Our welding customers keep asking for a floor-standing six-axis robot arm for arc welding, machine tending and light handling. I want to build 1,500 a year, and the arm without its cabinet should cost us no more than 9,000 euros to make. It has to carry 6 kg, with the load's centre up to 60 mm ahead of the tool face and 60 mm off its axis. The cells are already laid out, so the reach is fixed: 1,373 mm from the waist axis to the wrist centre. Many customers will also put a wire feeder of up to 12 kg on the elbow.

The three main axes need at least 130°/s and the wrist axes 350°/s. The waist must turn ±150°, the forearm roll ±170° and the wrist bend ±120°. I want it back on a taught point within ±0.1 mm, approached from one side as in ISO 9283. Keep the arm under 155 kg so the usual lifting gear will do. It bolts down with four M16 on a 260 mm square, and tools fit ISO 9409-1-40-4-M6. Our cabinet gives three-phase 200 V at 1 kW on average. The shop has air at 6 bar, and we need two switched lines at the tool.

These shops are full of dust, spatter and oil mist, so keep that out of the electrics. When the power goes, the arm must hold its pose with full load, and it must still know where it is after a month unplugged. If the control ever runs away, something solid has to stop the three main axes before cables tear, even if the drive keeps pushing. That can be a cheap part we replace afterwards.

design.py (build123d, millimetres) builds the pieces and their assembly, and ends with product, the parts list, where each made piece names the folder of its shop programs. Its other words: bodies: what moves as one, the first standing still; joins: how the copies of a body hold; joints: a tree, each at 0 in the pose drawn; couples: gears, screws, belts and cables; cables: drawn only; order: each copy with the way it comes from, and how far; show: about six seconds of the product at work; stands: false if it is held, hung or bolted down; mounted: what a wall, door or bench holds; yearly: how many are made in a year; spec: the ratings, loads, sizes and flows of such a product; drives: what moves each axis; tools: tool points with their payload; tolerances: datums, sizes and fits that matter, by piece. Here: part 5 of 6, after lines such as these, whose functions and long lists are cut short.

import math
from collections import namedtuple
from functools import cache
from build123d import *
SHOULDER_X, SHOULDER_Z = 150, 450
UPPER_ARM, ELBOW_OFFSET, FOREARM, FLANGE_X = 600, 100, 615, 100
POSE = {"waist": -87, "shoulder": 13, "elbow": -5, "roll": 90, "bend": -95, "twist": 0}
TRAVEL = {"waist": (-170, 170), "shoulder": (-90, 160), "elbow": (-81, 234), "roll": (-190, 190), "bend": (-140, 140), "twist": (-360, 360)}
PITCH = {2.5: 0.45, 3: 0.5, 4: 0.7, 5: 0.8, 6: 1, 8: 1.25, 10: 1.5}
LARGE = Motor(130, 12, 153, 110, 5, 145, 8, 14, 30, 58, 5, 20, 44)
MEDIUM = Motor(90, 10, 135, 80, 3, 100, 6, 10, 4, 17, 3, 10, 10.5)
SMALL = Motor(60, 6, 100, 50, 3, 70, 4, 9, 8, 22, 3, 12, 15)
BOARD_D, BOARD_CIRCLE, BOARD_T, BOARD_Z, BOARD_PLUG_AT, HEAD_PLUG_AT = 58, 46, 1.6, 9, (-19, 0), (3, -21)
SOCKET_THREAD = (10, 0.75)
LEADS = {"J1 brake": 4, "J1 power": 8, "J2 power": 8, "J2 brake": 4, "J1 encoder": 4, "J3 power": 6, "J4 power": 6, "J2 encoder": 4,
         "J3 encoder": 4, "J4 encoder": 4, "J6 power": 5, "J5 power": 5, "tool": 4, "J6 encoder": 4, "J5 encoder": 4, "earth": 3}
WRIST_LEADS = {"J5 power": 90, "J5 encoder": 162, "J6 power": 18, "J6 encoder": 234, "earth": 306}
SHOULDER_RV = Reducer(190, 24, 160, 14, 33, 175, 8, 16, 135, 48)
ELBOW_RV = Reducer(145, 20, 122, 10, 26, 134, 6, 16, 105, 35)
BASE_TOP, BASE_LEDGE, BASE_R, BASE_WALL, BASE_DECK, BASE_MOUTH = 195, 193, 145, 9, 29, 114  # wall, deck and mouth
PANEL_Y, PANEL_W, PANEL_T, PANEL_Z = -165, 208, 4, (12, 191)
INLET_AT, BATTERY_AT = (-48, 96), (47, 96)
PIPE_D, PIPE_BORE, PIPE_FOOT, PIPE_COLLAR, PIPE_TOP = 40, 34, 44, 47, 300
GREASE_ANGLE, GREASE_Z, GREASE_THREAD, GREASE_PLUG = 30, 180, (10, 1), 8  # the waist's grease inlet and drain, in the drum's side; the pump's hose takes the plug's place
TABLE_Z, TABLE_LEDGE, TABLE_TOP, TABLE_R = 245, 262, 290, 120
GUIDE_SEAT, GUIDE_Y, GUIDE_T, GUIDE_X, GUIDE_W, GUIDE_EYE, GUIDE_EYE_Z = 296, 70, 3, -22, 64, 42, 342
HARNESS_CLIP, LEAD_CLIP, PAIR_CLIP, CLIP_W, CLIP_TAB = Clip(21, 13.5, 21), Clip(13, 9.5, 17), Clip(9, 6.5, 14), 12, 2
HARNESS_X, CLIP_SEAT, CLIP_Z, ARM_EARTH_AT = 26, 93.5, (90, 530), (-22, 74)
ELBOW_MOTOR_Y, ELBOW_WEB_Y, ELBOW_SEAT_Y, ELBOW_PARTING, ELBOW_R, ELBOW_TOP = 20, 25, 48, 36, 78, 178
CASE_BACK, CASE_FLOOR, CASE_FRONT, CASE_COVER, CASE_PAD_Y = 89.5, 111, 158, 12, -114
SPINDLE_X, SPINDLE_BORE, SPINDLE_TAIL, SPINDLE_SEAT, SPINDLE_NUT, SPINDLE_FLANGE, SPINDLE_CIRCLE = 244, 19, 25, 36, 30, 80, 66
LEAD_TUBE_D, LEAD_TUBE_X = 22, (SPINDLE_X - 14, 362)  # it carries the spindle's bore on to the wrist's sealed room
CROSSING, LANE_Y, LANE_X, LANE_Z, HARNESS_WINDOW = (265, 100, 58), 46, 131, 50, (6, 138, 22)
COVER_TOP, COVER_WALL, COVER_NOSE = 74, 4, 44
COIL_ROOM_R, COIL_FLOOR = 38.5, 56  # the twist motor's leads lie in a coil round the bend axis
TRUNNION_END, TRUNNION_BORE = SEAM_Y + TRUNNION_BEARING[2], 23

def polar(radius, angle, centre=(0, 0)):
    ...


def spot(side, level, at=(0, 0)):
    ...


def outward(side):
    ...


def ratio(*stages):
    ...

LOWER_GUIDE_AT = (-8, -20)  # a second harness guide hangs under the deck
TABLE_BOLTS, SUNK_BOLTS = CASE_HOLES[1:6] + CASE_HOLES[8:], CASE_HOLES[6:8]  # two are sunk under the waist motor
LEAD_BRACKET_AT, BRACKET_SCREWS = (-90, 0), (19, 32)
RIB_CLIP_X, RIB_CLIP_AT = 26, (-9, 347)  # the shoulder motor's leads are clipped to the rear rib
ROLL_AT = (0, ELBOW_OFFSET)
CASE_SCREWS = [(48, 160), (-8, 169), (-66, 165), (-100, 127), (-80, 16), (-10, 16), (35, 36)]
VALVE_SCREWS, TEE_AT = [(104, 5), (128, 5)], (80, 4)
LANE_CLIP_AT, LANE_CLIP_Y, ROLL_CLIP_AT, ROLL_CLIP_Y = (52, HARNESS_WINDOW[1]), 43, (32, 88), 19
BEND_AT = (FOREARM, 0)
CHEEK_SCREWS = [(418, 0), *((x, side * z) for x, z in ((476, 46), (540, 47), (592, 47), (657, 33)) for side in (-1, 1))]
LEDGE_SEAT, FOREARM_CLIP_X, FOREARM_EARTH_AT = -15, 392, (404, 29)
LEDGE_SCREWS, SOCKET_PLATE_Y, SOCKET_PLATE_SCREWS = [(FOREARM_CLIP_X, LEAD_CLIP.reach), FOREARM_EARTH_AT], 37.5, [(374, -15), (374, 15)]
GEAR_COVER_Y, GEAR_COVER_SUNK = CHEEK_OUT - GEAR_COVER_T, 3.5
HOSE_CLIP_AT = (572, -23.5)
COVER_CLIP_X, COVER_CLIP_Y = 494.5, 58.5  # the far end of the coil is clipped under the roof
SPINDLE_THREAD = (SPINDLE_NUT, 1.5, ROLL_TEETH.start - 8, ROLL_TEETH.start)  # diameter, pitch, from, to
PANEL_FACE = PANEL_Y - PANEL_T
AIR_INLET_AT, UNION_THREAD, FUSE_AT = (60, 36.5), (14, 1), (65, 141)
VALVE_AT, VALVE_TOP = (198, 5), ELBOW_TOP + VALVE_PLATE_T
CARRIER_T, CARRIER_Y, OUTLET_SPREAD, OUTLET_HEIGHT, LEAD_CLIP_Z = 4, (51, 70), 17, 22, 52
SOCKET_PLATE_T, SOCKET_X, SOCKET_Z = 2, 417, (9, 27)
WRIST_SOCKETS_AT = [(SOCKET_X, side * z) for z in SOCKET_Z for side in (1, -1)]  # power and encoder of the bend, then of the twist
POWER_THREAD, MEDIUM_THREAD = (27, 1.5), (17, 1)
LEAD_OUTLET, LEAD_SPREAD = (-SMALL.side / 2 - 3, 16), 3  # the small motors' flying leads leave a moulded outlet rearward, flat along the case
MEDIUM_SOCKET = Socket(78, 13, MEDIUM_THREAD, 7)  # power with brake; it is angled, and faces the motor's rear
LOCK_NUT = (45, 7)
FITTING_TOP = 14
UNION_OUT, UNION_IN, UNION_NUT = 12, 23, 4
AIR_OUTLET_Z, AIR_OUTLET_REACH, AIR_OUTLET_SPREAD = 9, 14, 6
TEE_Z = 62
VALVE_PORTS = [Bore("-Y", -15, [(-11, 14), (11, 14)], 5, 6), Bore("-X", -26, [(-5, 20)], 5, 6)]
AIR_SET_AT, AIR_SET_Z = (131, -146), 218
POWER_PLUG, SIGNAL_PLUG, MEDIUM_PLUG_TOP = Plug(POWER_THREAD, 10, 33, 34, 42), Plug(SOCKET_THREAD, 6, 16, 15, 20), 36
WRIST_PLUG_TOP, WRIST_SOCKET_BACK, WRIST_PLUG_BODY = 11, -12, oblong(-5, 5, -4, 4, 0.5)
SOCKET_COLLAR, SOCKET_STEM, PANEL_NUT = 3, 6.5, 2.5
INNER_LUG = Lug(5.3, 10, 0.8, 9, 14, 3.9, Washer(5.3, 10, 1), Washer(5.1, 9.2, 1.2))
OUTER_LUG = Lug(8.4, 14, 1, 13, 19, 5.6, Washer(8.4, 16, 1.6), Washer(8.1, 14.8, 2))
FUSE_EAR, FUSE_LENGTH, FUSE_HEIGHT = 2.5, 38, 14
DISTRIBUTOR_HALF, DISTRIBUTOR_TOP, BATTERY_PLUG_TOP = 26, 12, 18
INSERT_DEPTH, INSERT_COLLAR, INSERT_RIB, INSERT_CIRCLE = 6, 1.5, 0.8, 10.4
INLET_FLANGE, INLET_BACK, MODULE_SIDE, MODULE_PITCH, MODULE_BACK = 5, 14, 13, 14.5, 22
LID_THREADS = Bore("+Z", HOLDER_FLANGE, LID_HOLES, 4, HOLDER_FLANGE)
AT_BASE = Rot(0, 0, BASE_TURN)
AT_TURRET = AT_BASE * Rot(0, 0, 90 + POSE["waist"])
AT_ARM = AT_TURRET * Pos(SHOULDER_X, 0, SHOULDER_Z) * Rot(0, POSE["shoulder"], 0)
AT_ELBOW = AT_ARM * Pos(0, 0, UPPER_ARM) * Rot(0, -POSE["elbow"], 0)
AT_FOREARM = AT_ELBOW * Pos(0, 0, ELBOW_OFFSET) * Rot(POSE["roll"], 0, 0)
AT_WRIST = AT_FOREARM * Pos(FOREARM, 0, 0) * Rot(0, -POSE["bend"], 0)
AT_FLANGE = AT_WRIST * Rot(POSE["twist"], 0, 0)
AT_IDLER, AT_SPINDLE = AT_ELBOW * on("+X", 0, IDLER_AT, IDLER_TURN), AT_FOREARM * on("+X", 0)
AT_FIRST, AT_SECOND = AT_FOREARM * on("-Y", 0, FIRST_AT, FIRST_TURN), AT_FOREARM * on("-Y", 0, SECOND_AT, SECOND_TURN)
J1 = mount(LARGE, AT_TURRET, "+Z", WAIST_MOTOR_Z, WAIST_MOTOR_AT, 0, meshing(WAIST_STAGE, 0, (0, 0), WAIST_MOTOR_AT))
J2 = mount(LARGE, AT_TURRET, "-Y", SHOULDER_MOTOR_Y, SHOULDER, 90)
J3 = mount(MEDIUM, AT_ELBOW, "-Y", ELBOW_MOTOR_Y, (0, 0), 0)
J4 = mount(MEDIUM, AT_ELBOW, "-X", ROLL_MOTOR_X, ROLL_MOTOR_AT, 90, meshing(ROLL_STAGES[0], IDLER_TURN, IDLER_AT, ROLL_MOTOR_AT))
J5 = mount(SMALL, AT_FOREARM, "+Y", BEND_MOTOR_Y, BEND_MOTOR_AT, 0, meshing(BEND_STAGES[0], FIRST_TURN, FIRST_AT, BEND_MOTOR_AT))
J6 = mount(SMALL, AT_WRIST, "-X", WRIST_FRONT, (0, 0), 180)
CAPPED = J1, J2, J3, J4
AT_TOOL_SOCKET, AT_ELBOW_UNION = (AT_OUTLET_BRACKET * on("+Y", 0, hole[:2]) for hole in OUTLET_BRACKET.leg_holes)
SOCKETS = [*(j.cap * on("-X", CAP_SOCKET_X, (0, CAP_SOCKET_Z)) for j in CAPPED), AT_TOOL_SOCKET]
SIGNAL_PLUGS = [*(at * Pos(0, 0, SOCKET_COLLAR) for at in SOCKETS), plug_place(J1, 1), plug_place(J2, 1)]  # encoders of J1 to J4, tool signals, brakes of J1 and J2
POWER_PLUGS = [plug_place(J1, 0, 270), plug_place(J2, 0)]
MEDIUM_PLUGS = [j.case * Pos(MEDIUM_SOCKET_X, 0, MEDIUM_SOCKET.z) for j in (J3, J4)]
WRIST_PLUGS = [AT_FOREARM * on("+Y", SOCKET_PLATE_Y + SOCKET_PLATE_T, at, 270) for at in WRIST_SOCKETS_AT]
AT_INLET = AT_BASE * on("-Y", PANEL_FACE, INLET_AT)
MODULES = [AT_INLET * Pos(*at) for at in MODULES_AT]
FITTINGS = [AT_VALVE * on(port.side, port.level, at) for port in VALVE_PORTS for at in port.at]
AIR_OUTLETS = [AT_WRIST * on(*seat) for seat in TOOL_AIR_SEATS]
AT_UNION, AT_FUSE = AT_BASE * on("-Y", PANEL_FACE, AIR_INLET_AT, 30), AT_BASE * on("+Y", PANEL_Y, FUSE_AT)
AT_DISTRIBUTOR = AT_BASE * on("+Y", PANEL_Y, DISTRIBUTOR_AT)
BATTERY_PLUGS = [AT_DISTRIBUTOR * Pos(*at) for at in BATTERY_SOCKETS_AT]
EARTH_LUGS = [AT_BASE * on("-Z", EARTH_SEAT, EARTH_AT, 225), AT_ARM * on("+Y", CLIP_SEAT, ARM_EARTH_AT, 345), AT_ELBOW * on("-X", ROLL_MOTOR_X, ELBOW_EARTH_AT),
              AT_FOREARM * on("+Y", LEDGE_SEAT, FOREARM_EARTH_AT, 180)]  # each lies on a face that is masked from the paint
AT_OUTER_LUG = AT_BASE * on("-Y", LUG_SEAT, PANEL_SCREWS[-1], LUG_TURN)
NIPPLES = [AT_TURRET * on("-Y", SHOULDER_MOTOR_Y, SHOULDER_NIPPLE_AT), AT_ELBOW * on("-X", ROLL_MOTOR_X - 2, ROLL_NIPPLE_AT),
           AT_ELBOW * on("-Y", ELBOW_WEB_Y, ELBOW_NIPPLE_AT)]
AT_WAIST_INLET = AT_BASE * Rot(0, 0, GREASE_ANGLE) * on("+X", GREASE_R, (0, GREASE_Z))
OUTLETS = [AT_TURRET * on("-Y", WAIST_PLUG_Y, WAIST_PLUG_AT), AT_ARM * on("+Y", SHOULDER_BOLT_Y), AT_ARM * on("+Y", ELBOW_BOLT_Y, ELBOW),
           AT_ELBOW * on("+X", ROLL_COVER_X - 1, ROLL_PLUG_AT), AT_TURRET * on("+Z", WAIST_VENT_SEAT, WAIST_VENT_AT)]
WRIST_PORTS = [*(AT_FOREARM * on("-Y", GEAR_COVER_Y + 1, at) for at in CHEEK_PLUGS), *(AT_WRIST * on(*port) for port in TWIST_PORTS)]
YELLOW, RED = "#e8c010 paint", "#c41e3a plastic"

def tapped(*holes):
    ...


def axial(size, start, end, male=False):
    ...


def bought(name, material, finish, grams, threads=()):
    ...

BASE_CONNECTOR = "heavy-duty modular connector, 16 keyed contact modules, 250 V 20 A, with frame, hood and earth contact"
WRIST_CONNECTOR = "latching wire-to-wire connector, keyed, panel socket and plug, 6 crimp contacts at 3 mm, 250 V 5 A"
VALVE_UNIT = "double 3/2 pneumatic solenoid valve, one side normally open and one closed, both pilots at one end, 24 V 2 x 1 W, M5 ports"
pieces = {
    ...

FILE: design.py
    "Bulkhead union": bought("push-in bulkhead union for 6 mm tube, M14 x 1", "brass", "nickel", 24, axial(UNION_THREAD, -18, 0, True)),
    "Union nut": bought("hexagon nut of the bulkhead union, M14 x 1, 17 across flats", "brass", "nickel", 3.3, axial(UNION_THREAD, 0, UNION_NUT)),
    "Tool air outlet": bought("push-in return union for two 6 mm tubes, on a blind M5 stem", "PBT", "black plastic", 8, axial((5, PITCH[5]), -4, 0, True)),
    "Case dowel": {"bought": "ISO2338 6x16"},
    "Clocking dowel": bought("diamond locating pin 6 x 16, press-in, hardened and ground", "tool steel", "ground steel", 2.8),
    "Dowel": {"bought": "ISO2338 4x10"},
    "Lock nut": bought("self-locking bearing nut KM6, M30 x 1.5", "steel", "bright steel", 43, axial(SPINDLE_THREAD, 0, LOCK_NUT[1])),
    "Grease nipple": bought("grease nipple M6, DIN 71412 A, straight", "zinc steel", "zinc steel", 3.1, axial((6, 1), -5.5, 0, True)),
    "Waist grease plug": bought("hexagon socket pipe plug DIN 906, M10x1", "steel", "blackened steel", 4.2, axial(GREASE_THREAD, -GREASE_PLUG, 0, True)),
    "Nipple cap": bought("dust cap for a grease nipple", "rubber", RED, 0.4),
    "Grommet": bought("rubber grommet for a 42 hole, bore 34", "rubber", "black rubber", 5),
    "Base connector": bought(BASE_CONNECTOR, "aluminium", "grey paint", 640),
    "Contact module": bought(BASE_CONNECTOR, "PC", "grey plastic", 7),
    "Battery holder": bought("battery holder for 4 D cells, 6 V, panel mounting", "ABS", "black plastic", 110, tapped(LID_THREADS)),
    "Cell": bought("alkaline cell LR20, size D, 1.5 V", "steel", "zinc steel", 140),
    # Encoder, brake and tool plugs share one shell, each with an insert and a key of its own: ten pins for 5 and 24 V, two for the 90 V brake
    "Signal socket": bought("circular connector socket, keyed, 10 pins, M10 x 0.75", "brass", "black paint", 9,
        axial(SOCKET_THREAD, -SOCKET_STEM, 0, True) + axial(SOCKET_THREAD, SOCKET_COLLAR, SOCKET_COLLAR + SIGNAL_PLUG.depth, True)),
    "Socket nut": bought("hexagon nut of the circular socket, M10 x 0.75, 13 across flats", "brass", "nickel", 1.4, axial(SOCKET_THREAD, 0, PANEL_NUT)),
    "Angled plug": bought("circular connector plug, keyed, angled, 125 V 3 A, M10 x 0.75", "zinc", "black paint", 22, axial(SOCKET_THREAD, 0, SIGNAL_PLUG.depth)),
    "Power plug": bought("circular connector plug, keyed, angled, shell 18, 4 pins, 500 V 23 A", "aluminium", "black paint", 95, axial(POWER_THREAD, 0, POWER_PLUG.depth)),
    "Medium power plug": bought("circular servo power plug, keyed, straight, M17 x 1, 7 pins, 630 V 14 A", "zinc", "black paint", 42, axial(MEDIUM_THREAD, 0, MEDIUM_SOCKET.length)),
    "Wrist socket": bought(WRIST_CONNECTOR, "PA6", "black plastic", 1.6),
    "Wrist plug": bought(WRIST_CONNECTOR, "PA6", "black plastic", 1.5),
    "Air regulator": bought("air filter and regulator 1/4, with bracket and coupling", "aluminium", "grey paint", 260),
    "Solenoid valve": bought(VALVE_UNIT, "aluminium", "aluminium", 90, tapped(*VALVE_PORTS)),
    "Solenoid coil": bought(VALVE_UNIT, "PBT", "black plastic", 60),
    "Air tee": bought("push-in tee for 6 mm tube, on a blind M5 stem", "PBT", "black plastic", 16, axial((5, PITCH[5]), -4, 0, True)),

    "Push-in fitting": bought("push-in fitting M5 for 6 mm tube", "brass", "#3f78c0 plastic", 5, axial((5, PITCH[5]), -4, 0, True)),
}

LINKS = {"base": AT_BASE, "turret": AT_TURRET, "upper arm": AT_ARM, "elbow": AT_ELBOW, "forearm": AT_FOREARM, "wrist": AT_WRIST, "flange": AT_FLANGE}
bodies = {body: [] for body in LINKS}


def point(place, *at):
    return [round(v, 4) for v in (place * Pos(*at or (0, 0, 0))).position]


def heading(place, way):
    return [round(v, 7) for v in ((place * Pos(outward(way) if isinstance(way, str) else way)).position - place.position).normalized()]


def copies(name, count=1, first=1):
    return [f"{name}-{k}" for k in range(first, first + count)]


def put(place, side, travel, *groups):
    """A step of assembly; each group names a body, and then the copies that it carries."""
    for body, *names in groups:
        bodies.setdefault(body, []).extend(names)
    return {"put": [name for _, *names in groups for name in names], "from": heading(place, side), "travel": travel}


def round_a_corner(place, moves, group):
    """A step whose way, from the copies' place outward, has several straight moves."""
    return {"put": put(place, *moves[0], group)["put"], "path": [[length * v for v in heading(place, side)] for side, length in moves]}


def built(name, place, side, travel, steps):
    """A group that is built aside, and the step that brings it in."""
    return [{"group": name, "steps": steps}, {"put": [f"@{name}"], "from": heading(place, side), "travel": travel}]


def bearing_step(name, number, place, side, travel, housing, shaft):
    return put(place, side, travel, (housing, f"{name} bearing outer ring-{number}", f"{name} bearing balls-{number}"), (shaft, f"{name} bearing inner ring-{number}"))


def motor_steps(axis, j, body, gear, *fasteners):
    """A motor takes its key and gear on the bench, with its board and cap or its gasket, and then goes onto its pilot."""
    size, number = {LARGE: "Large", MEDIUM: "Medium", SMALL: "Small"}[j.motor], list(POSE).index(axis) + 1
    k, rotor = 2 - number % 2, f"{axis} rotor"
    fixed = [f"{size} motor {part}-{k}" for part in ("housing", "stator", "brake", "encoder")] + copies(f"{size} motor bearing", 2, 2 * k - 1)
    steps = [put(j.case, "+Z", 10, (body, *fixed), (rotor, f"{size} motor rotor-{k}", f"{size} motor code disc-{k}")),
             put(j.rotor, "+X", 20, (rotor, f"{size} key-{k}")), put(j.rotor, "-Z", 60, (rotor, gear)),
             *(put(j.rotor, "-X" if name.startswith("Set") else "-Z", 60, (rotor, name)) for name in fasteners)]
    if j is J5:
        steps += [put(j.case, "-Z", 60, (body, "Motor gasket-1"))]
    if j.motor is LARGE:
        steps += [put(j.case, "+Z", 40, (body, f"{name}-{k}")) for name in ("End cover gasket", "End cover")]
        steps += [put(j.case, "+Z", 40, (body, *copies("End cover screw", 4, 4 * k - 3)))]
    if j.motor is not SMALL:
        cap = [put(j.case, "+Z", 10, (body, f"Encoder cap-{number}")), put(j.case, "-X", 50, (body, f"Signal socket-{number}")),
               round_a_corner(j.case, [("+X", 8), ("-Z", 50)], (body, f"Socket nut-{number}"))]
        steps += [put(j.case, "+Z", 30, (body, f"Encoder cap gasket-{number}", f"Encoder board-{number}")), put(j.case, "+Z", 30, (body, *copies("Board screw", 3, 3 * number - 2))),
                  *built(f"{axis} cap", j.case, "+Z", 50, cap), put(j.case, "+Z", 60, (body, *copies("Long cap screw" if j.motor is LARGE else "Short cap screw", 8, 8 * k - 7)))]
    return [*built(f"{axis} motor", j.case, "+Z", 200, steps), put(j.case, "+Z", 200, (body, *copies(f"{size} flange screw", 4, 4 * k - 3)))]


def fit(body, side, travel, *names):
    return put(LINKS[body], side, travel, (body, *names))


def earth_steps(body, side, travel, number):
    """The lug goes on its bare seat, and the screw brings both its washers with it."""
    stack = [fit(body, side, 10, f"Earth screw-{number}"), *(put(EARTH_LUGS[number - 1], "-Z", 15, (body, f"{name} washer-{number}")) for name in ("Lock", "Earth"))]
    return [fit(body, side, travel, f"Earth lug-{number}"), *built(f"{body} earth screw", LINKS[body], side, travel, stack)]


def threaded_plug(number):
    """A plug of the twist motor comes in through the cable cover's bearing seat, and along its tunnel."""
    rise = COVER_TOP - COVER_WALL - 0.1 - (SOCKET_PLATE_Y + SOCKET_PLATE_T + WRIST_PLUG_TOP)
    ways = [(0, rise, -WRIST_SOCKETS_AT[number - 1][1]), (FOREARM - SOCKET_X, 0, 0), (0, -50, 0)]
    return round_a_corner(AT_FOREARM, [(way, Vector(way).length) for way in ways], ("forearm", f"Wrist plug-{number}"))


def bend_cluster(word, place, number):
    """A pinion shaft takes its key, wheel and outer bearing under the press, and slides into its inner bearing."""
    body = f"{word.lower()} bend shaft"
    return built(f"{word.lower()} cluster", place, "+Z", 50, [
        put(place, "+Z", 10, (body, f"{word} pinion shaft-1")), put(place, "+X", 20, (body, f"Shaft key-{number + 1}")),
        put(place, "-Z" if number == 1 else "+Z", 30, (body, f"{word} bend gear-1")), bearing_step("Shaft", number, place, "+Z", 20, "forearm", body)])


WRIST_STEPS = [
    fit("wrist", "+Y", 10, "Wrist body-1"),
    fit("wrist", "+X", 20, *copies("Dowel", 2, 5)),
    fit("wrist", "+X", 20, "Wrist gasket-1"),
    fit("wrist", "-Y", 20, "Seal track-1", "Dowel-7"),
    bearing_step("Trunnion", 1, AT_WRIST, "+Y", 20, "forearm", "wrist"),
    *built("twist drive", AT_WRIST, "+X", 130, [  # its two plugs go ahead through the trunnion, and the leads are drawn after them as it slides home
        fit("wrist", "+X", 10, "Wrist adapter-1"),
        fit("wrist", "+X", 30, "Wrist O-ring-1", "Dowel-8"),
        fit("wrist", "-X", 30, "Wrist O-ring-2"),
        *motor_steps("twist", J6, "wrist", "Wave generator-1", "Small shaft screw-2"),
        *built("twist reducer", AT_WRIST, "+X", 50, [put(AT_WRIST, "+X", 10, ("wrist", "Twist reducer case-1"), ("flange", "Flexspline-1")), fit("flange", "+X", 20, "Dowel-9")]),
        fit("wrist", "+X", 60, *copies("Twist case screw", 8)),
        fit("flange", "+X", 30, "Tool flange-1"),
        fit("flange", "+X", 40, *copies("Tool flange screw", 6)),
    ]),
    fit("wrist", "+X", 90, *copies("Adapter screw", 4)),
    fit("wrist", "+Y", 20, "Trunnion sealing insert-1"),
    *(put(WRIST_PORTS[k + 1], "+Z", 20, ("wrist", name)) for k in (1, 2) for name in (f"Small sealing ring-{k + 2}", f"Twist grease screw-{k}")),
]
FOREARM_STEPS = [
    fit("forearm", "+Y", 10, "Forearm-1"),
    fit("forearm", "-X", 90, "Clocking dowel-7"),
    *built("spindle", AT_FOREARM, "-X", 210, [fit("forearm", "-X", 10, "Roll spindle-1"), fit("forearm", "+X", 30, "Spindle O-ring-1", "Lead tube-1")]),
    fit("forearm", "-X", 160, *copies("Spindle screw", 8)),
    *built("roll bearings", AT_FOREARM, "-X", 140, [
        fit("elbow", "+X", 10, "Roll bearing housing-1"),
        bearing_step("Roll", 1, AT_ELBOW, "-X", 40, "elbow", "forearm"),
        put(AT_ELBOW, "+X", 70, ("forearm", "Inner spacer-1")),
        bearing_step("Roll", 2, AT_ELBOW, "+X", 40, "elbow", "forearm"),
        fit("elbow", "+X", 30, "Spindle front seal-1"),
        bearing_step("Idler", 2, AT_ELBOW, "-X", 30, "elbow", "roll idler"),
    ]),
    round_a_corner(AT_SPINDLE, [("+X", 6), ("-Z", 90)], ("forearm", "Spindle key-1")),
    fit("forearm", "-X", 90, "Roll gear wheel-1"),
    fit("forearm", "-X", 60, "Lock nut-1"),
    bearing_step("Bend", 1, AT_FOREARM, "+Y", 40, "forearm", "wrist"),
    *built("bend cap", AT_FOREARM, "+Y", 40, [fit("forearm", "+Y", 10, "Bend bearing cap-1"), fit("forearm", "+Y", 20, "Bend seal-1")]),
    fit("forearm", "+Y", 40, *copies("Bend cap screw", 6), *copies("Dowel", 2, 3)),
    *built("wrist unit", AT_FOREARM, "+Y", 130, WRIST_STEPS),
    bearing_step("Idler", 3, AT_FOREARM, "-Y", 40, "forearm", "first bend shaft"),
    bearing_step("Idler", 4, AT_FOREARM, "-Y", 40, "forearm", "second bend shaft"),
    fit("wrist", "-Y", 50, "Bend output gear-1"),
    fit("wrist", "-Y", 50, *copies("Bend gear screw", 6)),
    *bend_cluster("First", AT_FIRST, 1),
    *bend_cluster("Second", AT_SECOND, 2),
    *motor_steps("bend", J5, "forearm", "Bend pinion-1", "Bend pinion washer-1", "Small shaft screw-1"),
    fit("forearm", "-Y", 20, *copies("Dowel", 2)),
    fit("forearm", "-Y", 20, "Gear cover gasket-1"),
    *built("gear cover", AT_FOREARM, "-Y", 30, [fit("forearm", "+Y", 10, "Gear cover-1"), fit("forearm", "+Y", 20, *copies("Shaft wave washer", 2))]),
    fit("forearm", "-Y", 30, *copies("Gear cover screw", len(CHEEK_SCREWS)), *copies("Small sealing ring", 2)),
    fit("forearm", "-Y", 30, *copies("Cheek grease screw", 2)),
]
# The twist motor's leads are threaded through the cover first, and coiled and clipped in it.
# Their service loops let the plugs be mated while the cover is held 80 mm off, and hang beside the bend motor when it is down.
WRIST_WIRING = [
    round_a_corner(AT_FOREARM, [("+X", 40), ("+Y", 80)], ("forearm", "Tube sealing insert-1")),
    fit("forearm", "+Y", 80, "Lead clip-2"),
    fit("forearm", "+Y", 80, "Clip screw-5"),
    *earth_steps("forearm", "+Y", 80, 4),
    *built("socket plate", AT_FOREARM, "+Y", 40, [fit("forearm", "+Y", 10, "Socket plate-1"), fit("forearm", "+Y", 20, *copies("Wrist socket", 4))]),
    fit("forearm", "+Y", 30, *copies("Socket plate screw", 2), *copies("Wrist plug", 2), "Cable cover gasket-1"),
    *built("cable cover", AT_FOREARM, "+Y", 80, [
        fit("forearm", "+Y", 10, "Cable cover-1"),
        *(fit("forearm", "-Y", 20, name) for name in copies("Trunnion wave washer", 2)),
        *(threaded_plug(number) for number in (3, 4)),
        fit("forearm", "-Y", 40, "Small lead clip-1"),
        fit("forearm", "-Y", 40, "Clip screw-8"),
    ]),
    fit("forearm", "+Y", 50, *copies("Cable cover screw", 4), "Lead clip-3"),
    fit("forearm", "+Y", 30, "Clip screw-6"),
]
# Each lead comes finished and tested, and is laid before the clips, covers and connector plate go on. Its contact module goes down through arm and waist.
# The four wrist leads are laid from the elbow both ways: their 15 x 8 sockets go forward through the spindle, one after another, and into the slots of their plate.
# The six gear rooms are greased last, the waist from below with both its screws out, and each axis is mastered on its witness marks
order = [
    fit("base", "+Z", 10, "Base-1"),
    *built("lower guide", AT_BASE, "-Z", 200, [fit("base", "+Z", 10, "Harness guide-2"), fit("base", "-Y", 20, "Grommet-2")]),
    fit("base", "-Z", 200, *copies("Guide screw", 2, 3)),
    *earth_steps("base", "-Z", 200, 1),
    put(AT_WAIST_INLET, "+Z", 20, ("base", "Waist grease plug-1")),
    fit("base", "+Z", 40, "Cable pipe-1", "Base O-ring-1", "Clocking dowel-1"),
    put(AT_BASE, "+Z", 130, ("base", "Waist reducer carrier-1"), ("turret", "Waist reducer case-1"), ("waist gear", "Waist reducer centre gear-1")),
    fit("base", "+Z", 130, *copies("Carrier screw", 9)),
    put(AT_BASE, "+Z", 60, ("waist gear", "Waist gear wheel-1")),
    put(AT_BASE, "+Z", 60, ("waist gear", *copies("Waist gear screw", 6))),
    bearing_step("Waist gear", 1, AT_TURRET, "+Z", 40, "turret", "waist gear"),
    fit("base", "+Z", 80, "Waist stop-1", "Air regulator-1"),
    fit("base", "+Z", 100, *copies("Waist stop screw", 2), *copies("Regulator screw", 2)),
    *built("turret", AT_TURRET, "+Z", 90, [
        fit("turret", "+Z", 10, "Turret-1"),
        fit("turret", "-Z", 70, "Pipe bush-1"),
        fit("turret", "-Z", 70, "Pipe seal-1", "Turret O-ring-1", "Clocking dowel-2"),
    ]),
    fit("turret", "+Z", 340, *copies("Turret screw", len(TABLE_BOLTS + SUNK_BOLTS))),
    fit("turret", "+Z", 60, "Harness guide-1", "Sealing ring-5"),
    fit("turret", "-X", 30, "Lead clip-5"),
    fit("turret", "-X", 30, "Clip screw-7"),
    *built("lead bracket", AT_TURRET, "+Z", 60, [fit("turret", "+Z", 10, "Lead bracket-1"), fit("turret", "+X", 20, "Lead clip-4"), fit("turret", "+X", 20, "Short clip screw-2")]),
    fit("turret", "+Z", 100, *copies("Guide screw", 2), *copies("Bracket screw", 2)),
    fit("turret", "+Y", 20, "Grommet-1"),
    fit("turret", "+Z", 20, "Large O-ring-1", "Hub O-ring-1", "Grease screw-5"),
    fit("turret", "+Y", 40, "Shoulder O-ring-1", "Clocking dowel-3"),
    *motor_steps("waist", J1, "turret", "Waist pinion-1", "Waist pinion washer-1", "Waist pinion screw-1"),
    put(AT_TURRET, "+Y", 80, ("turret", "Shoulder reducer case-1"), ("upper arm", "Shoulder reducer output-1")),
    fit("turret", "+Y", 80, *copies("Shoulder case screw", SHOULDER_RV.screws)),
    *built("upper arm", AT_ARM, "+Y", 80, [
        fit("upper arm", "+Y", 10, "Upper arm-1"),
        fit("upper arm", "-Y", 40, "Large O-ring-3", "Elbow O-ring-1", *copies("Hub O-ring", 2, 2), *copies("Clocking dowel", 2, 4), "Blanking plug-1"),
        *(step for stop in ("Shoulder stop", "Elbow stop") for step in
          built(stop.lower(), AT_ARM, "-Y", 70, [fit("upper arm", "-Y", 10, f"{stop}-1"), fit("upper arm", "-Y", 40, f"{stop} buffer-1")])),
        fit("upper arm", "+Y", 40, "Shoulder stop screw-1", "Elbow stop screw-1"),
    ]),
    fit("upper arm", "+Y", 90, *copies("Shoulder hub screw", 9)),
    fit("turret", "-Y", 30, "Large O-ring-2", "Grease nipple-1", "Sealing ring-1"),
    fit("turret", "-Y", 30, "Grease screw-1"),
    *motor_steps("shoulder", J2, "turret", "Shoulder reducer input gear-1", "Shoulder input screw-1"),
    *built("elbow", AT_ELBOW, "-Y", 80, [
        fit("elbow", "+Y", 10, "Elbow housing-1"),
        fit("elbow", "+X", 80, "Spindle rear seal-1", *copies("Case dowel", 2), "Idler wave washer-1"),
        *built("idler cluster", AT_IDLER, "+Z", 80, [
            put(AT_IDLER, "+Z", 10, ("roll idler", "Roll idler shaft-1")), put(AT_IDLER, "+X", 20, ("roll idler", "Shaft key-1")),
            put(AT_IDLER, "-Z", 40, ("roll idler", "Roll idler gear-1")), bearing_step("Idler", 1, AT_IDLER, "-Z", 20, "elbow", "roll idler")]),
        fit("elbow", "+Y", 30, "Large O-ring-4", "Clocking dowel-6"),
        put(AT_ELBOW, "+Y", 60, ("elbow", "Elbow reducer case-1"), ("upper arm", "Elbow reducer output-1")),
        fit("elbow", "+Y", 60, *copies("Elbow case screw", ELBOW_RV.screws)),
    ]),
    fit("upper arm", "+Y", 70, *copies("Elbow hub screw", 6), *copies("Sealing ring", 2, 2)),
    fit("upper arm", "+Y", 70, *copies("Grease screw", 2, 2)),
    fit("elbow", "+X", 30, "Gear case gasket-1"),
    *built("forearm", AT_FOREARM, "+X", 100, FOREARM_STEPS),
    fit("elbow", "+X", 40, *copies("Gear case screw", len(CASE_SCREWS)), "Sealing ring-4"),
    fit("elbow", "+X", 40, "Grease screw-4", "Harness carrier-1"),
    fit("elbow", "+X", 40, *copies("Harness carrier screw", 2)),
    *WRIST_WIRING,
    fit("elbow", "-X", 30, "Grease nipple-2", "Medium O-ring-2"),
    *earth_steps("elbow", "-X", 30, 3),
    fit("elbow", "-Y", 30, "Grease nipple-3", "Medium O-ring-1", "Lead clip-1", "Outlet bracket-1"),
    fit("elbow", "-Y", 30, "Clip screw-4", *copies("Bracket screw", 2, 3)),
    put(AT_TOOL_SOCKET, "+Z", 40, ("elbow", "Signal socket-5", "Bulkhead union-2")),
    put(AT_TOOL_SOCKET, "-Z", 25, ("elbow", "Socket nut-5", "Union nut-2")),
    *motor_steps("roll", J4, "elbow", "Roll pinion-1", "Set screw-1"),
    *motor_steps("elbow", J3, "elbow", "Elbow reducer input gear-1", "Elbow input screw-1"),
    *(put(place, "+Z", 9, ("elbow", f"Medium power plug-{k}")) for k, place in enumerate(MEDIUM_PLUGS, 1)),
    fit("elbow", "+Y", 30, "Harness clip-3"),
    fit("elbow", "+Y", 30, "Clip screw-3"),
    fit("elbow", "-Z", 30, "Harness clip-4"),
    fit("elbow", "-Z", 30, "Short clip screw-1"),
    fit("elbow", "+Z", 30, "Valve plate-1", "Air tee-1"),
    fit("elbow", "+Z", 40, *copies("Valve plate screw", 2), "Solenoid valve-1", "Solenoid coil-1"),
    fit("elbow", "+Z", 50, *copies("Valve screw", 2)),
    *(put(place, "+Z", 7, ("turret" if k in (1, 2, 6, 7) else "elbow", f"Angled plug-{k}")) for k, place in enumerate(SIGNAL_PLUGS, 1)),
    *(put(place, "+Z", 14, ("turret", f"Power plug-{k}")) for k, place in enumerate(POWER_PLUGS, 1)),
    fit("upper arm", "+Y", 40, *copies("Harness clip", 2)),
    fit("upper arm", "+Y", 40, *copies("Clip screw", 2)),
    *earth_steps("upper arm", "+Y", 40, 2),
    fit("upper arm", "+Y", 30, "Harness cover-1"),
    fit("upper arm", "+Y", 30, *copies("Harness cover screw", 4)),
    *built("connector plate", AT_BASE, "-Y", 80, [
        fit("base", "-Y", 10, "Connector plate-1"),
        fit("base", "-Y", 80, "Bulkhead union-1", "Base connector-1", "Battery holder-1"),
        fit("base", "-Y", 120, *copies("Connector screw", 4), *copies("Holder screw", 4)),
        fit("base", "+Y", 40, "Union nut-1", "Battery fuse-1", "Battery distributor-1", *copies("Contact module", len(MODULES))),
        fit("base", "+Y", 40, "Fuse screw-1", *copies("Distributor screw", 2), *copies("Battery plug", len(BATTERY_PLUGS))),
    ]),
    *(fit("base", "-Y", 20, f"Outer {name}-1") for name in ("earth lug", "earth washer", "lock washer")),
    fit("base", "-Y", 120, *copies("Plate screw", 3), "Long plate screw-1", *copies("Cell", 2)),
    fit("base", "-Y", 60, *copies("Cell", 2, 3)),
    fit("base", "-Y", 120, "Battery lid-1"),
    fit("base", "-Y", 120, *copies("Lid screw", 2)),
    *(put(place, "+Z", 20, ("elbow", f"Push-in fitting-{k}")) for k, place in enumerate(FITTINGS, 1)),
    *(put(place, "+Z", 20, ("wrist", f"Tool air outlet-{k}")) for k, place in enumerate(AIR_OUTLETS, 1)),
    *(put(place, "+Z", 10, (body, cap)) for place, body, cap in zip(NIPPLES, ("turret", "elbow", "elbow"), copies("Nipple cap", 3))),
]

PRESSED = {
    "Base-1": ["Cable pipe-1", "Clocking dowel-1"],
    "Turret-1": ["Pipe seal-1", "Pipe bush-1", *copies("Clocking dowel", 2, 2)],
    "Waist gear wheel-1": ["Waist gear bearing inner ring-1"],
    "Upper arm-1": ["Blanking plug-1", *copies("Clocking dowel", 2, 4)],
    "Elbow housing-1": ["Spindle rear seal-1", "Clocking dowel-6", *copies("Case dowel", 2)],
    "Roll bearing housing-1": ["Spindle front seal-1", "Idler bearing outer ring-2", *copies("Roll bearing outer ring", 2)],
    "Roll spindle-1": ["Spindle key-1", "Roll gear wheel-1", *copies("Roll bearing inner ring", 2)],
    "Roll idler shaft-1": ["Roll idler gear-1", "Shaft key-1", "Idler bearing inner ring-1"],
    "Forearm-1": ["Clocking dowel-7", *copies("Idler bearing outer ring", 2, 3), *copies("Dowel", 4)],
    "Bend bearing cap-1": ["Bend seal-1"],
    "First pinion shaft-1": ["First bend gear-1", "Shaft key-2", "Shaft bearing inner ring-1"],
    "Second pinion shaft-1": ["Second bend gear-1", "Shaft key-3", "Shaft bearing inner ring-2"],
    "Bend output gear-1": ["Bend bearing inner ring-1"],
    "Wrist body-1": ["Trunnion bearing inner ring-1", "Seal track-1", "Trunnion sealing insert-1", *copies("Dowel", 3, 5)],
    "Lead tube-1": ["Tube sealing insert-1"],
    "Wrist adapter-1": ["Dowel-8"],
    "Flexspline-1": ["Dowel-9"],
    **{f"{size} motor rotor-{k}": [f"{size} key-{k}"] for size in ("Large", "Medium", "Small") for k in (1, 2)},
}
SNAPPED = [*((name, "Socket plate-1") for name in copies("Wrist socket", 4)), *zip(copies("Nipple cap", 3), copies("Grease nipple", 3)),
           *((f"{joint} stop buffer-1", f"{joint} stop-1") for joint in ("Shoulder", "Elbow"))]


def hinge(name, parent, child, place, side):
    travel = {"range": [end - POSE[name] for end in TRAVEL[name]]} if name in TRAVEL else {}
    return {"name": name, "type": "hinge", "on": parent, "moves": child, "at": point(place), "axis": heading(place, side), **travel}


def geared(pinion, wheel, stage, *between):
    return {"follows": pinion, "drive": wheel, "ratio": -ratio(stage), "between": list(between)}


def reduced(follower, axis, by, *between):
    return {"follows": follower, "drive": axis, "ratio": by, "between": list(between), "unit": True}


def drive(axis, size, number, rated, peak, speed):
    return {"joint": axis, "by": [f"{size} motor stator-{number}", f"{size} motor rotor-{number}"], "rated": rated, "peak": peak, "speed": speed, "brake": True}


def via(body, at, way):
    return [body, point(LINKS[body], *at), heading(LINKS[body], way)]


def into(body, place, plug):
    return [body, point(place, plug.reach, 0, plug.height), heading(place, "-X")]


def onto(body, place, top, way="-Z"):
    return [body, point(place, 0, 0, top), heading(place, way)]


def crimped(body, place, lug):
    return [body, point(place, lug.end, 0, lug.barrel / 2), heading(place, "-X")]


def bundled(route, a, b=0):
    """One lead's way in a bundle, a and b off its middle; each station is a body, a place, a heading and the direction of a."""
    return [via(body, Vector(at) + Vector(across).normalized() * a + Vector(way).cross(Vector(across)).normalized() * b, way) for body, at, way, across in route]


def cable(d, *through, finish="black rubber"):
    return {"d": d, "finish": finish, "through": list(through)}


def ringed(r, angles):
    """The places of leads round the middle of a bundle."""
    return {name: polar(r, angle) for name, angle in angles.items()}


X, Y, Z, NX, NY, NZ = (1, 0, 0), (0, 1, 0), (0, 0, 1), (-1, 0, 0), (0, -1, 0), (0, 0, -1)
EARTH_WIRE = "#a8c030 plastic"
IN_PIPE = {"J1 power": (-4.3, -10), "J1 brake": (-10.6, -8.6), "J1 encoder": (-12, -4), "J2 power": (4.3, -10), "J2 brake": (10.6, -8.6), "J2 encoder": (12, -4)}
IN_HARNESS = {"J4 power": (0, 0), **ringed(7.4, {"J5 encoder": 6, "J6 encoder": 38, "J6 power": 74, "tool": 110, "air": 150, "J3 power": 198, "J3 encoder": 238,
                                                 "J4 encoder": 270, "earth": 298, "J5 power": 330})}
IN_SPINDLE, IN_INSERT = ringed(3.9, WRIST_LEADS), ringed(INSERT_CIRCLE / 2, WRIST_LEADS)
IN_CLIP = {"power": (0, -2.4), "brake": (2.1, 3.4), "encoder": (-2.1, 3.4)}
LOWER_EYE = (LOWER_GUIDE_AT[0] + GUIDE_X, LOWER_GUIDE_AT[1] - GUIDE_Y - GUIDE_T / 2, BASE_TOP - BASE_DECK + GUIDE_SEAT - GUIDE_EYE_Z)
HARNESS_Y, LOOP_Y = CLIP_SEAT + HARNESS_CLIP.r, 172
UP_THE_WAIST = [("base", LOWER_EYE, (0.15, 1, 0.1), (1, -0.15, 0)), ("base", (-14, -44, 119), (0.3, 1, 0), (1, -0.3, 0)),
                ("base", (0, 0, BASE_TOP - BASE_DECK), Z, X), ("turret", (0, 0, PIPE_TOP), Z, X)]
# At shoulder and elbow the harness runs along the joint's axis, so that it twists there and keeps its length.
TO_THE_ARM = [("turret", (GUIDE_X, GUIDE_Y - 20, GUIDE_EYE_Z), Y, X), ("turret", (GUIDE_X, GUIDE_Y + 20, GUIDE_EYE_Z), Y, X), ("turret", (85, 208, 410), (0.85, 0, 0.53), NY),
              ("turret", (SHOULDER_X, LOOP_Y, SHOULDER_Z), NY, NX), ("upper arm", (12, 122, 40), (0.35, -0.4, 0.85), (-1, 0, 0.4))]
UP_THE_ARM = [("upper arm", (HARNESS_X, HARNESS_Y, z), Z, NX) for z in (CLIP_Z[0] - 6, CLIP_Z[1] + 5)]
TO_THE_ELBOW = [
    ("upper arm", (20, 128, 568), (-0.3, 0.62, 0.72), (-1, 0, -0.4)), ("upper arm", (0, LOOP_Y, UPPER_ARM), Y, NX), ("elbow", (110, 222, 25), (0.97, 0, 0.22), Y),
    *(("elbow", Vector(CROSSING) + Vector(0, y), NY, X) for y in (10, -8)),
    *(("elbow", (x, LANE_Y + 13, LANE_Z), NX, NY) for x in (CROSSING[0] - 35, LANE_X + 11)), ("elbow", (112, 58, 88), (-0.45, 0, 0.9), NY),
    *(("elbow", (LANE_CLIP_AT[0] + x, LANE_CLIP_Y + HARNESS_CLIP.r, LANE_CLIP_AT[1]), NX, NY) for x in (10, -10)), ("elbow", (HARNESS_WINDOW[0], 26, HARNESS_WINDOW[1]), NY, X),
]
TO_THE_WRIST = [
    ("elbow", (4, 0, 112), (-0.1, 0.1, -1), (0.3, -1, 0)), *(("elbow", (ROLL_CLIP_AT[0] + x, ROLL_CLIP_Y - LEAD_CLIP.r, ROLL_CLIP_AT[1]), X, NY) for x in (-5, 8)),
    ("elbow", (CASE_BACK - 2, *ROLL_AT), X, NY), ("forearm", (SPINDLE_X + 10, 0, 0), X, Z),
]
THROUGH_THE_INSERT = [("forearm", (LEAD_TUBE_X[1], 0, 0), X, Z)]
ON_THE_LEDGE = [("forearm", (FOREARM_CLIP_X + x, LEDGE_SEAT + LEAD_CLIP.r, 0), X, Z) for x in (-8, 4)]
UP_THE_RIB = [*(("turret", (RIB_CLIP_X - LEAD_CLIP.r, RIB_CLIP_AT[0], RIB_CLIP_AT[1] + z), Z, NY) for z in (-7, 7)),
              ("turret", (33, -26, 379), (1, -1.1, 0.05), (-1, -1, -0.5)), ("turret", (66, -66, 372), (1, -1.3, -0.3), (-1, -0.6, -0.5))]
BY_THE_LEAD_BRACKET = [("turret", (-42, 36, 368), (-1, 0.35, 0), (-0.35, -1, 0)),
                       *(("turret", (LEAD_BRACKET_AT[0] + LEAD_CLIP.r, y, TABLE_TOP + LEAD_CLIP_Z), NY, X) for y in (7, -8))]
# The coil winds up and unwinds like a clock spring, so that the bend axis flexes the twist motor's leads and doesn't twist them.
COIL_R, COIL_Y, ROOF_Y, SERVICE_Z = 32, COIL_FLOOR + 3, COVER_CLIP_Y - CLIP_TAB + PAIR_CLIP.r, 35.5
COIL = [("forearm", (FOREARM + x, y, z), way, across) for x, y, z, way, across in (
    (0, 65.5, -16, NZ, X), (-15, 65.5, -31, NX, NZ), (-COIL_R - 8, 64, -4, Z, NX), (0, 61, COIL_R, X, Z), (COIL_R, COIL_Y, 0, NZ, X), (0, COIL_Y, -COIL_R, NX, NZ),
    (-55, ROOF_Y, -17, (-1, 0, 0.4), Y))]
UNDER_THE_ROOF = [("forearm", (COVER_CLIP_X + x, ROOF_Y, 0), NX, Z) for x in (8, -7)]
LEAD_TIES = [("turret", (x, -36, z), (1, 0, 0.7), Y) for x, z in ((-138, 470), (-128, 477), (-118, 484))]
HOSE_SPREAD = 3.1
HOSE_TIES = [("elbow", at, way, Vector(way).cross(Vector(Y))) for at, way in (
    ((203, -60, 168), (0.1, -0.3, -1)), ((204, -66, 86), (0.12, 0, -1)), ((243, -58, -27), (0.5, 0.1, -0.85)), ((292, -47, -88), (0.7, 0.25, -0.7)),
    ((334, -25, -129), (0.75, 0.45, -0.5)), ((386, 8, -141), (0.8, 0.55, 0.25)), ((425, 42, -101), (0.5, 0.35, 0.8)))]
TOOL_AIR = [
    *HOSE_TIES, ("forearm", (468, -100, -66), (0.3, 1, -0.05), (-1, 0.3, 0)), ("forearm", (508, 52, -78), (0.5, 1, 0.3), (-1, 0.5, 0.3)),
    *(("forearm", (HOSE_CLIP_AT[0] + x, COVER_TOP + LEAD_CLIP.r, HOSE_CLIP_AT[1]), X, Z) for x in (-8, 8)),
]
# The hoses loop round the nose like a bail and come back under the bend axis, so that the loop stays out of the fork and keeps its length.
# They rise to the wrist in line with the tool, in the wedge that the forearm never sweeps
LOOP_ANGLE, RETURN_ANGLE, RETURN_Y = -32, 205, GEAR_COVER_Y - 9
ROUND_THE_NOSE = [
    *(("forearm", spot("+Y", y, polar(r, LOOP_ANGLE, BEND_AT)), spot("+Y", up, polar(out, LOOP_ANGLE)), spot("+Y", 0, polar(1, LOOP_ANGLE + 90)))
      for r, y, out, up in ((78, 66, 1, -0.55), (154, -28, 0.05, -1), (76, RETURN_Y, -1, 0))),
    ("forearm", (FOREARM, RETURN_Y, 0), *(spot("+Y", 0, polar(1, RETURN_ANGLE - turn)) for turn in (0, 90))),
]
TO_THE_OUTLETS = [("wrist", (FLANGE_X - 21, RETURN_Y, 0), X, NZ), *(("wrist", (FLANGE_X, y, 0), Y, NZ) for y in (RETURN_Y + 21, -58))]


def harness(name):
    a, b = IN_HARNESS[name]
    return [*bundled(UP_THE_WAIST, a, b + 5), *bundled(TO_THE_ARM + UP_THE_ARM + TO_THE_ELBOW, a, b)]


def lead(name, *rest):
    """From its module in the base connector, through the waist or the whole harness, and on to its plug."""
    way = bundled(UP_THE_WAIST, *IN_PIPE[name]) if name in IN_PIPE else harness(name)
    return cable(LEADS[name], onto("base", MODULES[list(LEADS).index(name)], -MODULE_BACK), *way, *rest)


def backward(*through):
    return [[body, at, [-v for v in way]] for body, at, way in reversed(through)]


def flying_lead(name, body, j, side, *rest):
    return cable(LEADS[name], [body, point(j.case, LEAD_OUTLET[0], side * LEAD_SPREAD, LEAD_OUTLET[1]), heading(j.case, "+Z")], *rest)


def arched(start, end):
    """A half circle from one way point to another, which faces back."""
    body, at, way = start
    span = Vector(end[1]) - Vector(at)
    return [start, [body, point(Pos(Vector(at) + (span + Vector(way) * span.length) / 2)), heading(Pos(), span)], end]


def service_loop(side):
    z = side * SERVICE_Z
    return [via("forearm", (471, ROOF_Y, side * 19), (0, 0, side)), via("forearm", (471, 46, z), NY), via("forearm", (479, 0, z), NY), via("forearm", (463, -16, z), NX),
            via("forearm", (447, 0, z), Y)]


def to_wrist_plug(number, x, side):
    return arched(via("forearm", (x, SOCKET_PLATE_Y + SOCKET_PLATE_T + WRIST_PLUG_TOP, side * SERVICE_Z), Y), onto("forearm", WRIST_PLUGS[number], WRIST_PLUG_TOP))


def battery_tail(name, plug):
    """An encoder lead's backup pair leaves it at its module, and ends in a plug of its own."""
    return cable(2.2, *arched(onto("base", MODULES[list(LEADS).index(name)] * Pos(4, -4), -MODULE_BACK), onto("base", plug, BATTERY_PLUG_TOP)), finish="grey plastic")


def feed_terminal(side):
    return ["base", point(AT_DISTRIBUTOR, DISTRIBUTOR_HALF, side * 2.5, 9), heading(AT_DISTRIBUTOR, "-X")]


def earth_lead(start, end, *through):
    """From one link's earth lug to the next one's."""
    ends = [crimped(("base", "upper arm", "elbow", "forearm")[k], EARTH_LUGS[k], INNER_LUG) for k in (start, end)]
    return cable(3, *backward(ends[0]), *through, ends[1], finish=EARTH_WIRE)


def tie(body, at, way, across, a=7, b=4.6):
    """A nylon tie with its tail, round both hoses or a lead; a and b are its half widths."""
    place = LINKS[body] * Plane(at, across, way).location
    turns = [(a, 0, "+Y"), (0, b, "-X"), (-a, 0, "-Y"), (0, -b, "+X"), (a, 0, "+Y"), (a + 1, 5, (0.4, 1, 0))]
    return cable(1.2, *([body, point(place, x, y, 0), heading(place, along)] for x, y, along in turns), finish="white plastic")


# The controller's cabinet feeds and fuses every rail but the cells' through the base connector; its stop button, contactors and brake relay cut the first two.
#   200 V three-phase, one amplifier channel a motor: J1, J2 20 A peak (4 x 1.25 mm2, d 8); J3, J4 10 A (6 x 0.5, d 6); J5, J6 5 A (6 x 0.3, d 5); each with its earth core
#   90 V brake output, 1.2 A in all: J1 and J2 by a lead of their own (d 4), the others in their power cables
#   5 V, 0.3 A an encoder, with its serial pair to the axis card: one shielded cable (d 4) to each encoder
#   6 V from the four cells, 0.1 mA while the 5 V is off: through a 0.5 A fuse to the distributor in the base, and by a pair in each encoder cable to its turn counter alone
#   24 V, two tool outputs of 0.5 A: to the socket on the elbow, and from there to the solenoid valve's two pilots
#   earth: from the connector's frame to lugs in the base, upper arm, elbow and forearm; turret and wrist have it from the motors that lie on their bare faces
# The leads run in a sleeve, which is tied to both guides
cables = [
    lead("J1 power", *bundled(BY_THE_LEAD_BRACKET, *IN_CLIP["power"]), via("turret", (-104, -48, 340), (-1, -1, -0.1)), into("turret", POWER_PLUGS[0], POWER_PLUG)),
    lead("J1 brake", *bundled(BY_THE_LEAD_BRACKET, *IN_CLIP["brake"]), into("turret", SIGNAL_PLUGS[5], SIGNAL_PLUG)),
    lead("J1 encoder", *bundled(BY_THE_LEAD_BRACKET, *IN_CLIP["encoder"]), via("turret", (-105, -26, 352), (-1, 0, 0.3)), via("turret", (-165, -28, 418), Z),
        *bundled(LEAD_TIES, 0), into("turret", SIGNAL_PLUGS[0], SIGNAL_PLUG)),
    lead("J2 power", *bundled(UP_THE_RIB, *IN_CLIP["power"]), via("turret", (73, -115, 348), (0, -1, -0.2)), into("turret", POWER_PLUGS[1], POWER_PLUG)),
    lead("J2 brake", *bundled(UP_THE_RIB, *IN_CLIP["brake"]), into("turret", SIGNAL_PLUGS[6], SIGNAL_PLUG)),
    lead("J2 encoder", *bundled(UP_THE_RIB, *IN_CLIP["encoder"]), via("turret", (85, -170, 380), NY), into("turret", SIGNAL_PLUGS[1], SIGNAL_PLUG)),
    lead("J3 power", via("elbow", (-26, -4, 104), (-0.7, 0, -0.7)), via("elbow", (-74, -36, 44), (-0.3, -1, -0.3)), via("elbow", (-76, -96, 42), NY),
        via("elbow", (-67, -119, 21), (0.4, 0, -1)), onto("elbow", MEDIUM_PLUGS[0], MEDIUM_PLUG_TOP)),
    lead("J3 encoder", via("elbow", (-22, 4, 100), (-0.7, 0, -0.7)), via("elbow", (-84, -30, 50), (-0.2, -1, -0.2)), via("elbow", (-80, -108, 48), (0.3, -1, -0.1)),
        into("elbow", SIGNAL_PLUGS[2], SIGNAL_PLUG)),
    lead("J4 power", via("elbow", (-8, -6, 108), (-0.2, -0.1, -1)), via("elbow", (-41, -38, 61), (-0.1, -1, 0)), onto("elbow", MEDIUM_PLUGS[1], MEDIUM_PLUG_TOP)),
    lead("J4 encoder", via("elbow", (-14, 2, 96), (-0.6, -0.1, -0.7)), into("elbow", SIGNAL_PLUGS[3], SIGNAL_PLUG)),
    *(lead(name, *bundled(TO_THE_WRIST, *IN_SPINDLE[name]), *bundled(THROUGH_THE_INSERT, *IN_INSERT[name]), *bundled(ON_THE_LEDGE, *IN_SPINDLE[name]),
        onto("forearm", socket, WRIST_SOCKET_BACK, "+Z")) for name, socket in zip(WRIST_LEADS, WRIST_PLUGS)),
    *(flying_lead(name, "forearm", J5, -side, via("forearm", (422, -2, side * 25), (-0.4, 0.75, side * 0.6)), via("forearm", (399, 36, side * SERVICE_Z), Y), *to_wrist_plug(number, 399, side))
      for name, side, number in (("J5 power", 1, 0), ("J5 encoder", -1, 1))),
    *(flying_lead(name, "wrist", J6, side, via("wrist", (0, TRUNNION_END - 2, side * LEAD_SPREAD), Y), *bundled(COIL + UNDER_THE_ROOF, side * (PAIR_CLIP.bore - LEADS[name]) / 2),
        *service_loop(side), *to_wrist_plug(number, 447, side)) for name, side, number in (("J6 power", 1, 2), ("J6 encoder", -1, 3))),
    lead("tool", onto("elbow", AT_TOOL_SOCKET, -SOCKET_STEM, "+Z")),
    cable(4, via("elbow", (VALVE_AT[0] + 50, VALVE_AT[1] + 12, VALVE_TOP + 15), Y), via("elbow", (VALVE_AT[0] + 25, 40, VALVE_TOP + 15), NX),
        via("elbow", (50, 36, VALVE_TOP + 8), NX), via("elbow", (-20, 22, VALVE_TOP + 16), (-1, -0.3, 0.15)), into("elbow", SIGNAL_PLUGS[4], SIGNAL_PLUG), finish="grey plastic"),
    cable(1.6, via("base", (BATTERY_AT[0], -132, BATTERY_AT[1] + 36.5), Z), ["base", point(AT_FUSE, BATTERY_AT[0] - FUSE_AT[0], -3, FUSE_HEIGHT), heading(AT_FUSE, "-Z")], finish="red plastic"),
    cable(1.6, ["base", point(AT_FUSE, -FUSE_LENGTH, 0, 9), heading(AT_FUSE, "-X")], *(via("base", (0, PANEL_Y + 9, z), NZ) for z in (114, 80)), feed_terminal(-1), finish="red plastic"),
    cable(1.6, via("base", (BATTERY_AT[0] - 37, -128, BATTERY_AT[1] - 20), NX), feed_terminal(1)),

    *(battery_tail(f"J{axis} encoder", plug) for axis, plug in zip((3, 1, 6, 4, 5, 2), BATTERY_PLUGS)),
    cable(3, ["base", point(AT_INLET, 24, 30, -10), heading(AT_INLET, "+Y")], via("base", (-8, -138, 143), (0.5, 1, 0.1)), crimped("base", EARTH_LUGS[0], INNER_LUG), finish=EARTH_WIRE),
    earth_lead(0, 1, via("base", (2, -80, 136), (-0.7, 0.5, -0.6)), *harness("earth")[1:9], via("upper arm", (10, 103, 64), (-0.4, -0.5, 0.75))),
    earth_lead(1, 2, *harness("earth")[9:], via("elbow", (-2, 6, 100), NZ), via("elbow", (34, -24, 62), (0.8, -0.6, 0)),
        via("elbow", (66, -64, 68), (0.7, -0.6, 0.1))),
    earth_lead(2, 3, via("elbow", (62, -48, 66), (-0.7, 0.7, 0)), via("elbow", (8, -12, 74), (0, 0.85, 0.5)), *bundled(TO_THE_WRIST[1:], *IN_SPINDLE["earth"]),
        *bundled(THROUGH_THE_INSERT, *IN_INSERT["earth"])),
    cable(4, via("base", (INLET_AT[0], PANEL_FACE - 98, INLET_AT[1] + 15), (0.3, 0.2, 1)), via("base", (5, -205, 156), (1, 0.9, 0.1)), crimped("base", AT_OUTER_LUG, OUTER_LUG),
        finish=EARTH_WIRE),  # it goes on to the cabinet beside the controller's cable
    *(cable(1.5, onto(body, socket, -SOCKET_STEM), [body, point(j.encoder, *BOARD_PLUG_AT, BOARD_Z + BOARD_T), heading(j.encoder, "-Z")])
      for body, socket, j in zip(("turret", "turret", "elbow", "elbow"), SOCKETS, CAPPED)),
    *(cable(0.9, *([body, point(j.encoder, HEAD_PLUG_AT[0], y, z), heading(j.encoder, way)] for y, z, way in  # the read head's seven-core ribbon, 30 mA
        ((-25.3, 5, "-Y"), (-BOARD_D / 2 - 2, BOARD_Z + 3, "+Z"), (-26, BOARD_Z + 8, "+Y"), (HEAD_PLUG_AT[1], BOARD_Z + BOARD_T, "-Z"))), finish="white plastic")
      for body, j in zip(("turret", "turret", "elbow", "elbow"), CAPPED)),
    # Air, in 6 mm tube: regulator, bulkhead union, harness, the elbow's union, tee, valve, and two lines to the tool's outlets on the wrist
    cable(6, via("base", (AIR_SET_AT[0] + 22, AIR_SET_AT[1] - 16, AIR_SET_Z), X), via("base", (184, -175, 130), NZ), via("base", (115, -215, 36), NX),
        onto("base", AT_UNION, UNION_OUT), finish="#b8a020 plastic"),
    cable(6, onto("base", AT_UNION, -UNION_IN), via("base", (30, -20, 70), (-0.5, 0.8, 0.9)), *harness("air")[2:], onto("elbow", AT_ELBOW_UNION, -UNION_IN, "+Z")),
    cable(6, onto("elbow", AT_ELBOW_UNION, UNION_OUT, "+Z"), via("elbow", (-76, -18, 181), (1, -0.2, 0.65)), via("elbow", (-15, -12, 208), (1, 0.2, 0.4)),
        via("elbow", (TEE_AT[0] - 14, TEE_AT[1], ELBOW_TOP + TEE_Z), X)),
    cable(6, via("elbow", (TEE_AT[0] + 14, TEE_AT[1], ELBOW_TOP + TEE_Z), X), onto("elbow", FITTINGS[2], FITTING_TOP)),
    *(cable(6, onto("elbow", fitting, FITTING_TOP, "+Z"), *bundled(TOOL_AIR + ROUND_THE_NOSE + TO_THE_OUTLETS, side * HOSE_SPREAD),
        via("wrist", (86, -35, -side * 22), (-0.45, 0.2, -side * 0.85)), ["wrist", point(outlet, AIR_OUTLET_REACH, side * AIR_OUTLET_SPREAD, AIR_OUTLET_Z), heading(outlet, "-X")])
      for side, fitting, outlet in zip((-1, 1), FITTINGS, AIR_OUTLETS)),
    *(tie(*station) for station in HOSE_TIES + TO_THE_OUTLETS[1:2]),
    *(tie(*station, 2.6, 2.6) for station in LEAD_TIES),
]


def flow(medium, bar, inlet, outlet):
    return {"of": medium, "bar": bar, "in": inlet, "out": outlet}


flows = [
    flow("air", 6, point(AT_UNION, 0, 0, UNION_OUT - 2), point(AIR_OUTLETS[0], AIR_OUTLET_REACH - 2, -AIR_OUTLET_SPREAD, AIR_OUTLET_Z)),
    *(flow("grease", 0.3, point(a, 0, 0, -7.5), point(b, 0, 0, -deep)) for a, b, deep in
      ((AT_WAIST_INLET * Pos(0, 0, -GREASE_PLUG), OUTLETS[0], 10), (NIPPLES[0], OUTLETS[1], 10), (NIPPLES[2], OUTLETS[2], 10), (NIPPLES[1], OUTLETS[3], 10), (*WRIST_PORTS[:2], 7.5), (*WRIST_PORTS[2:], 8))),
]
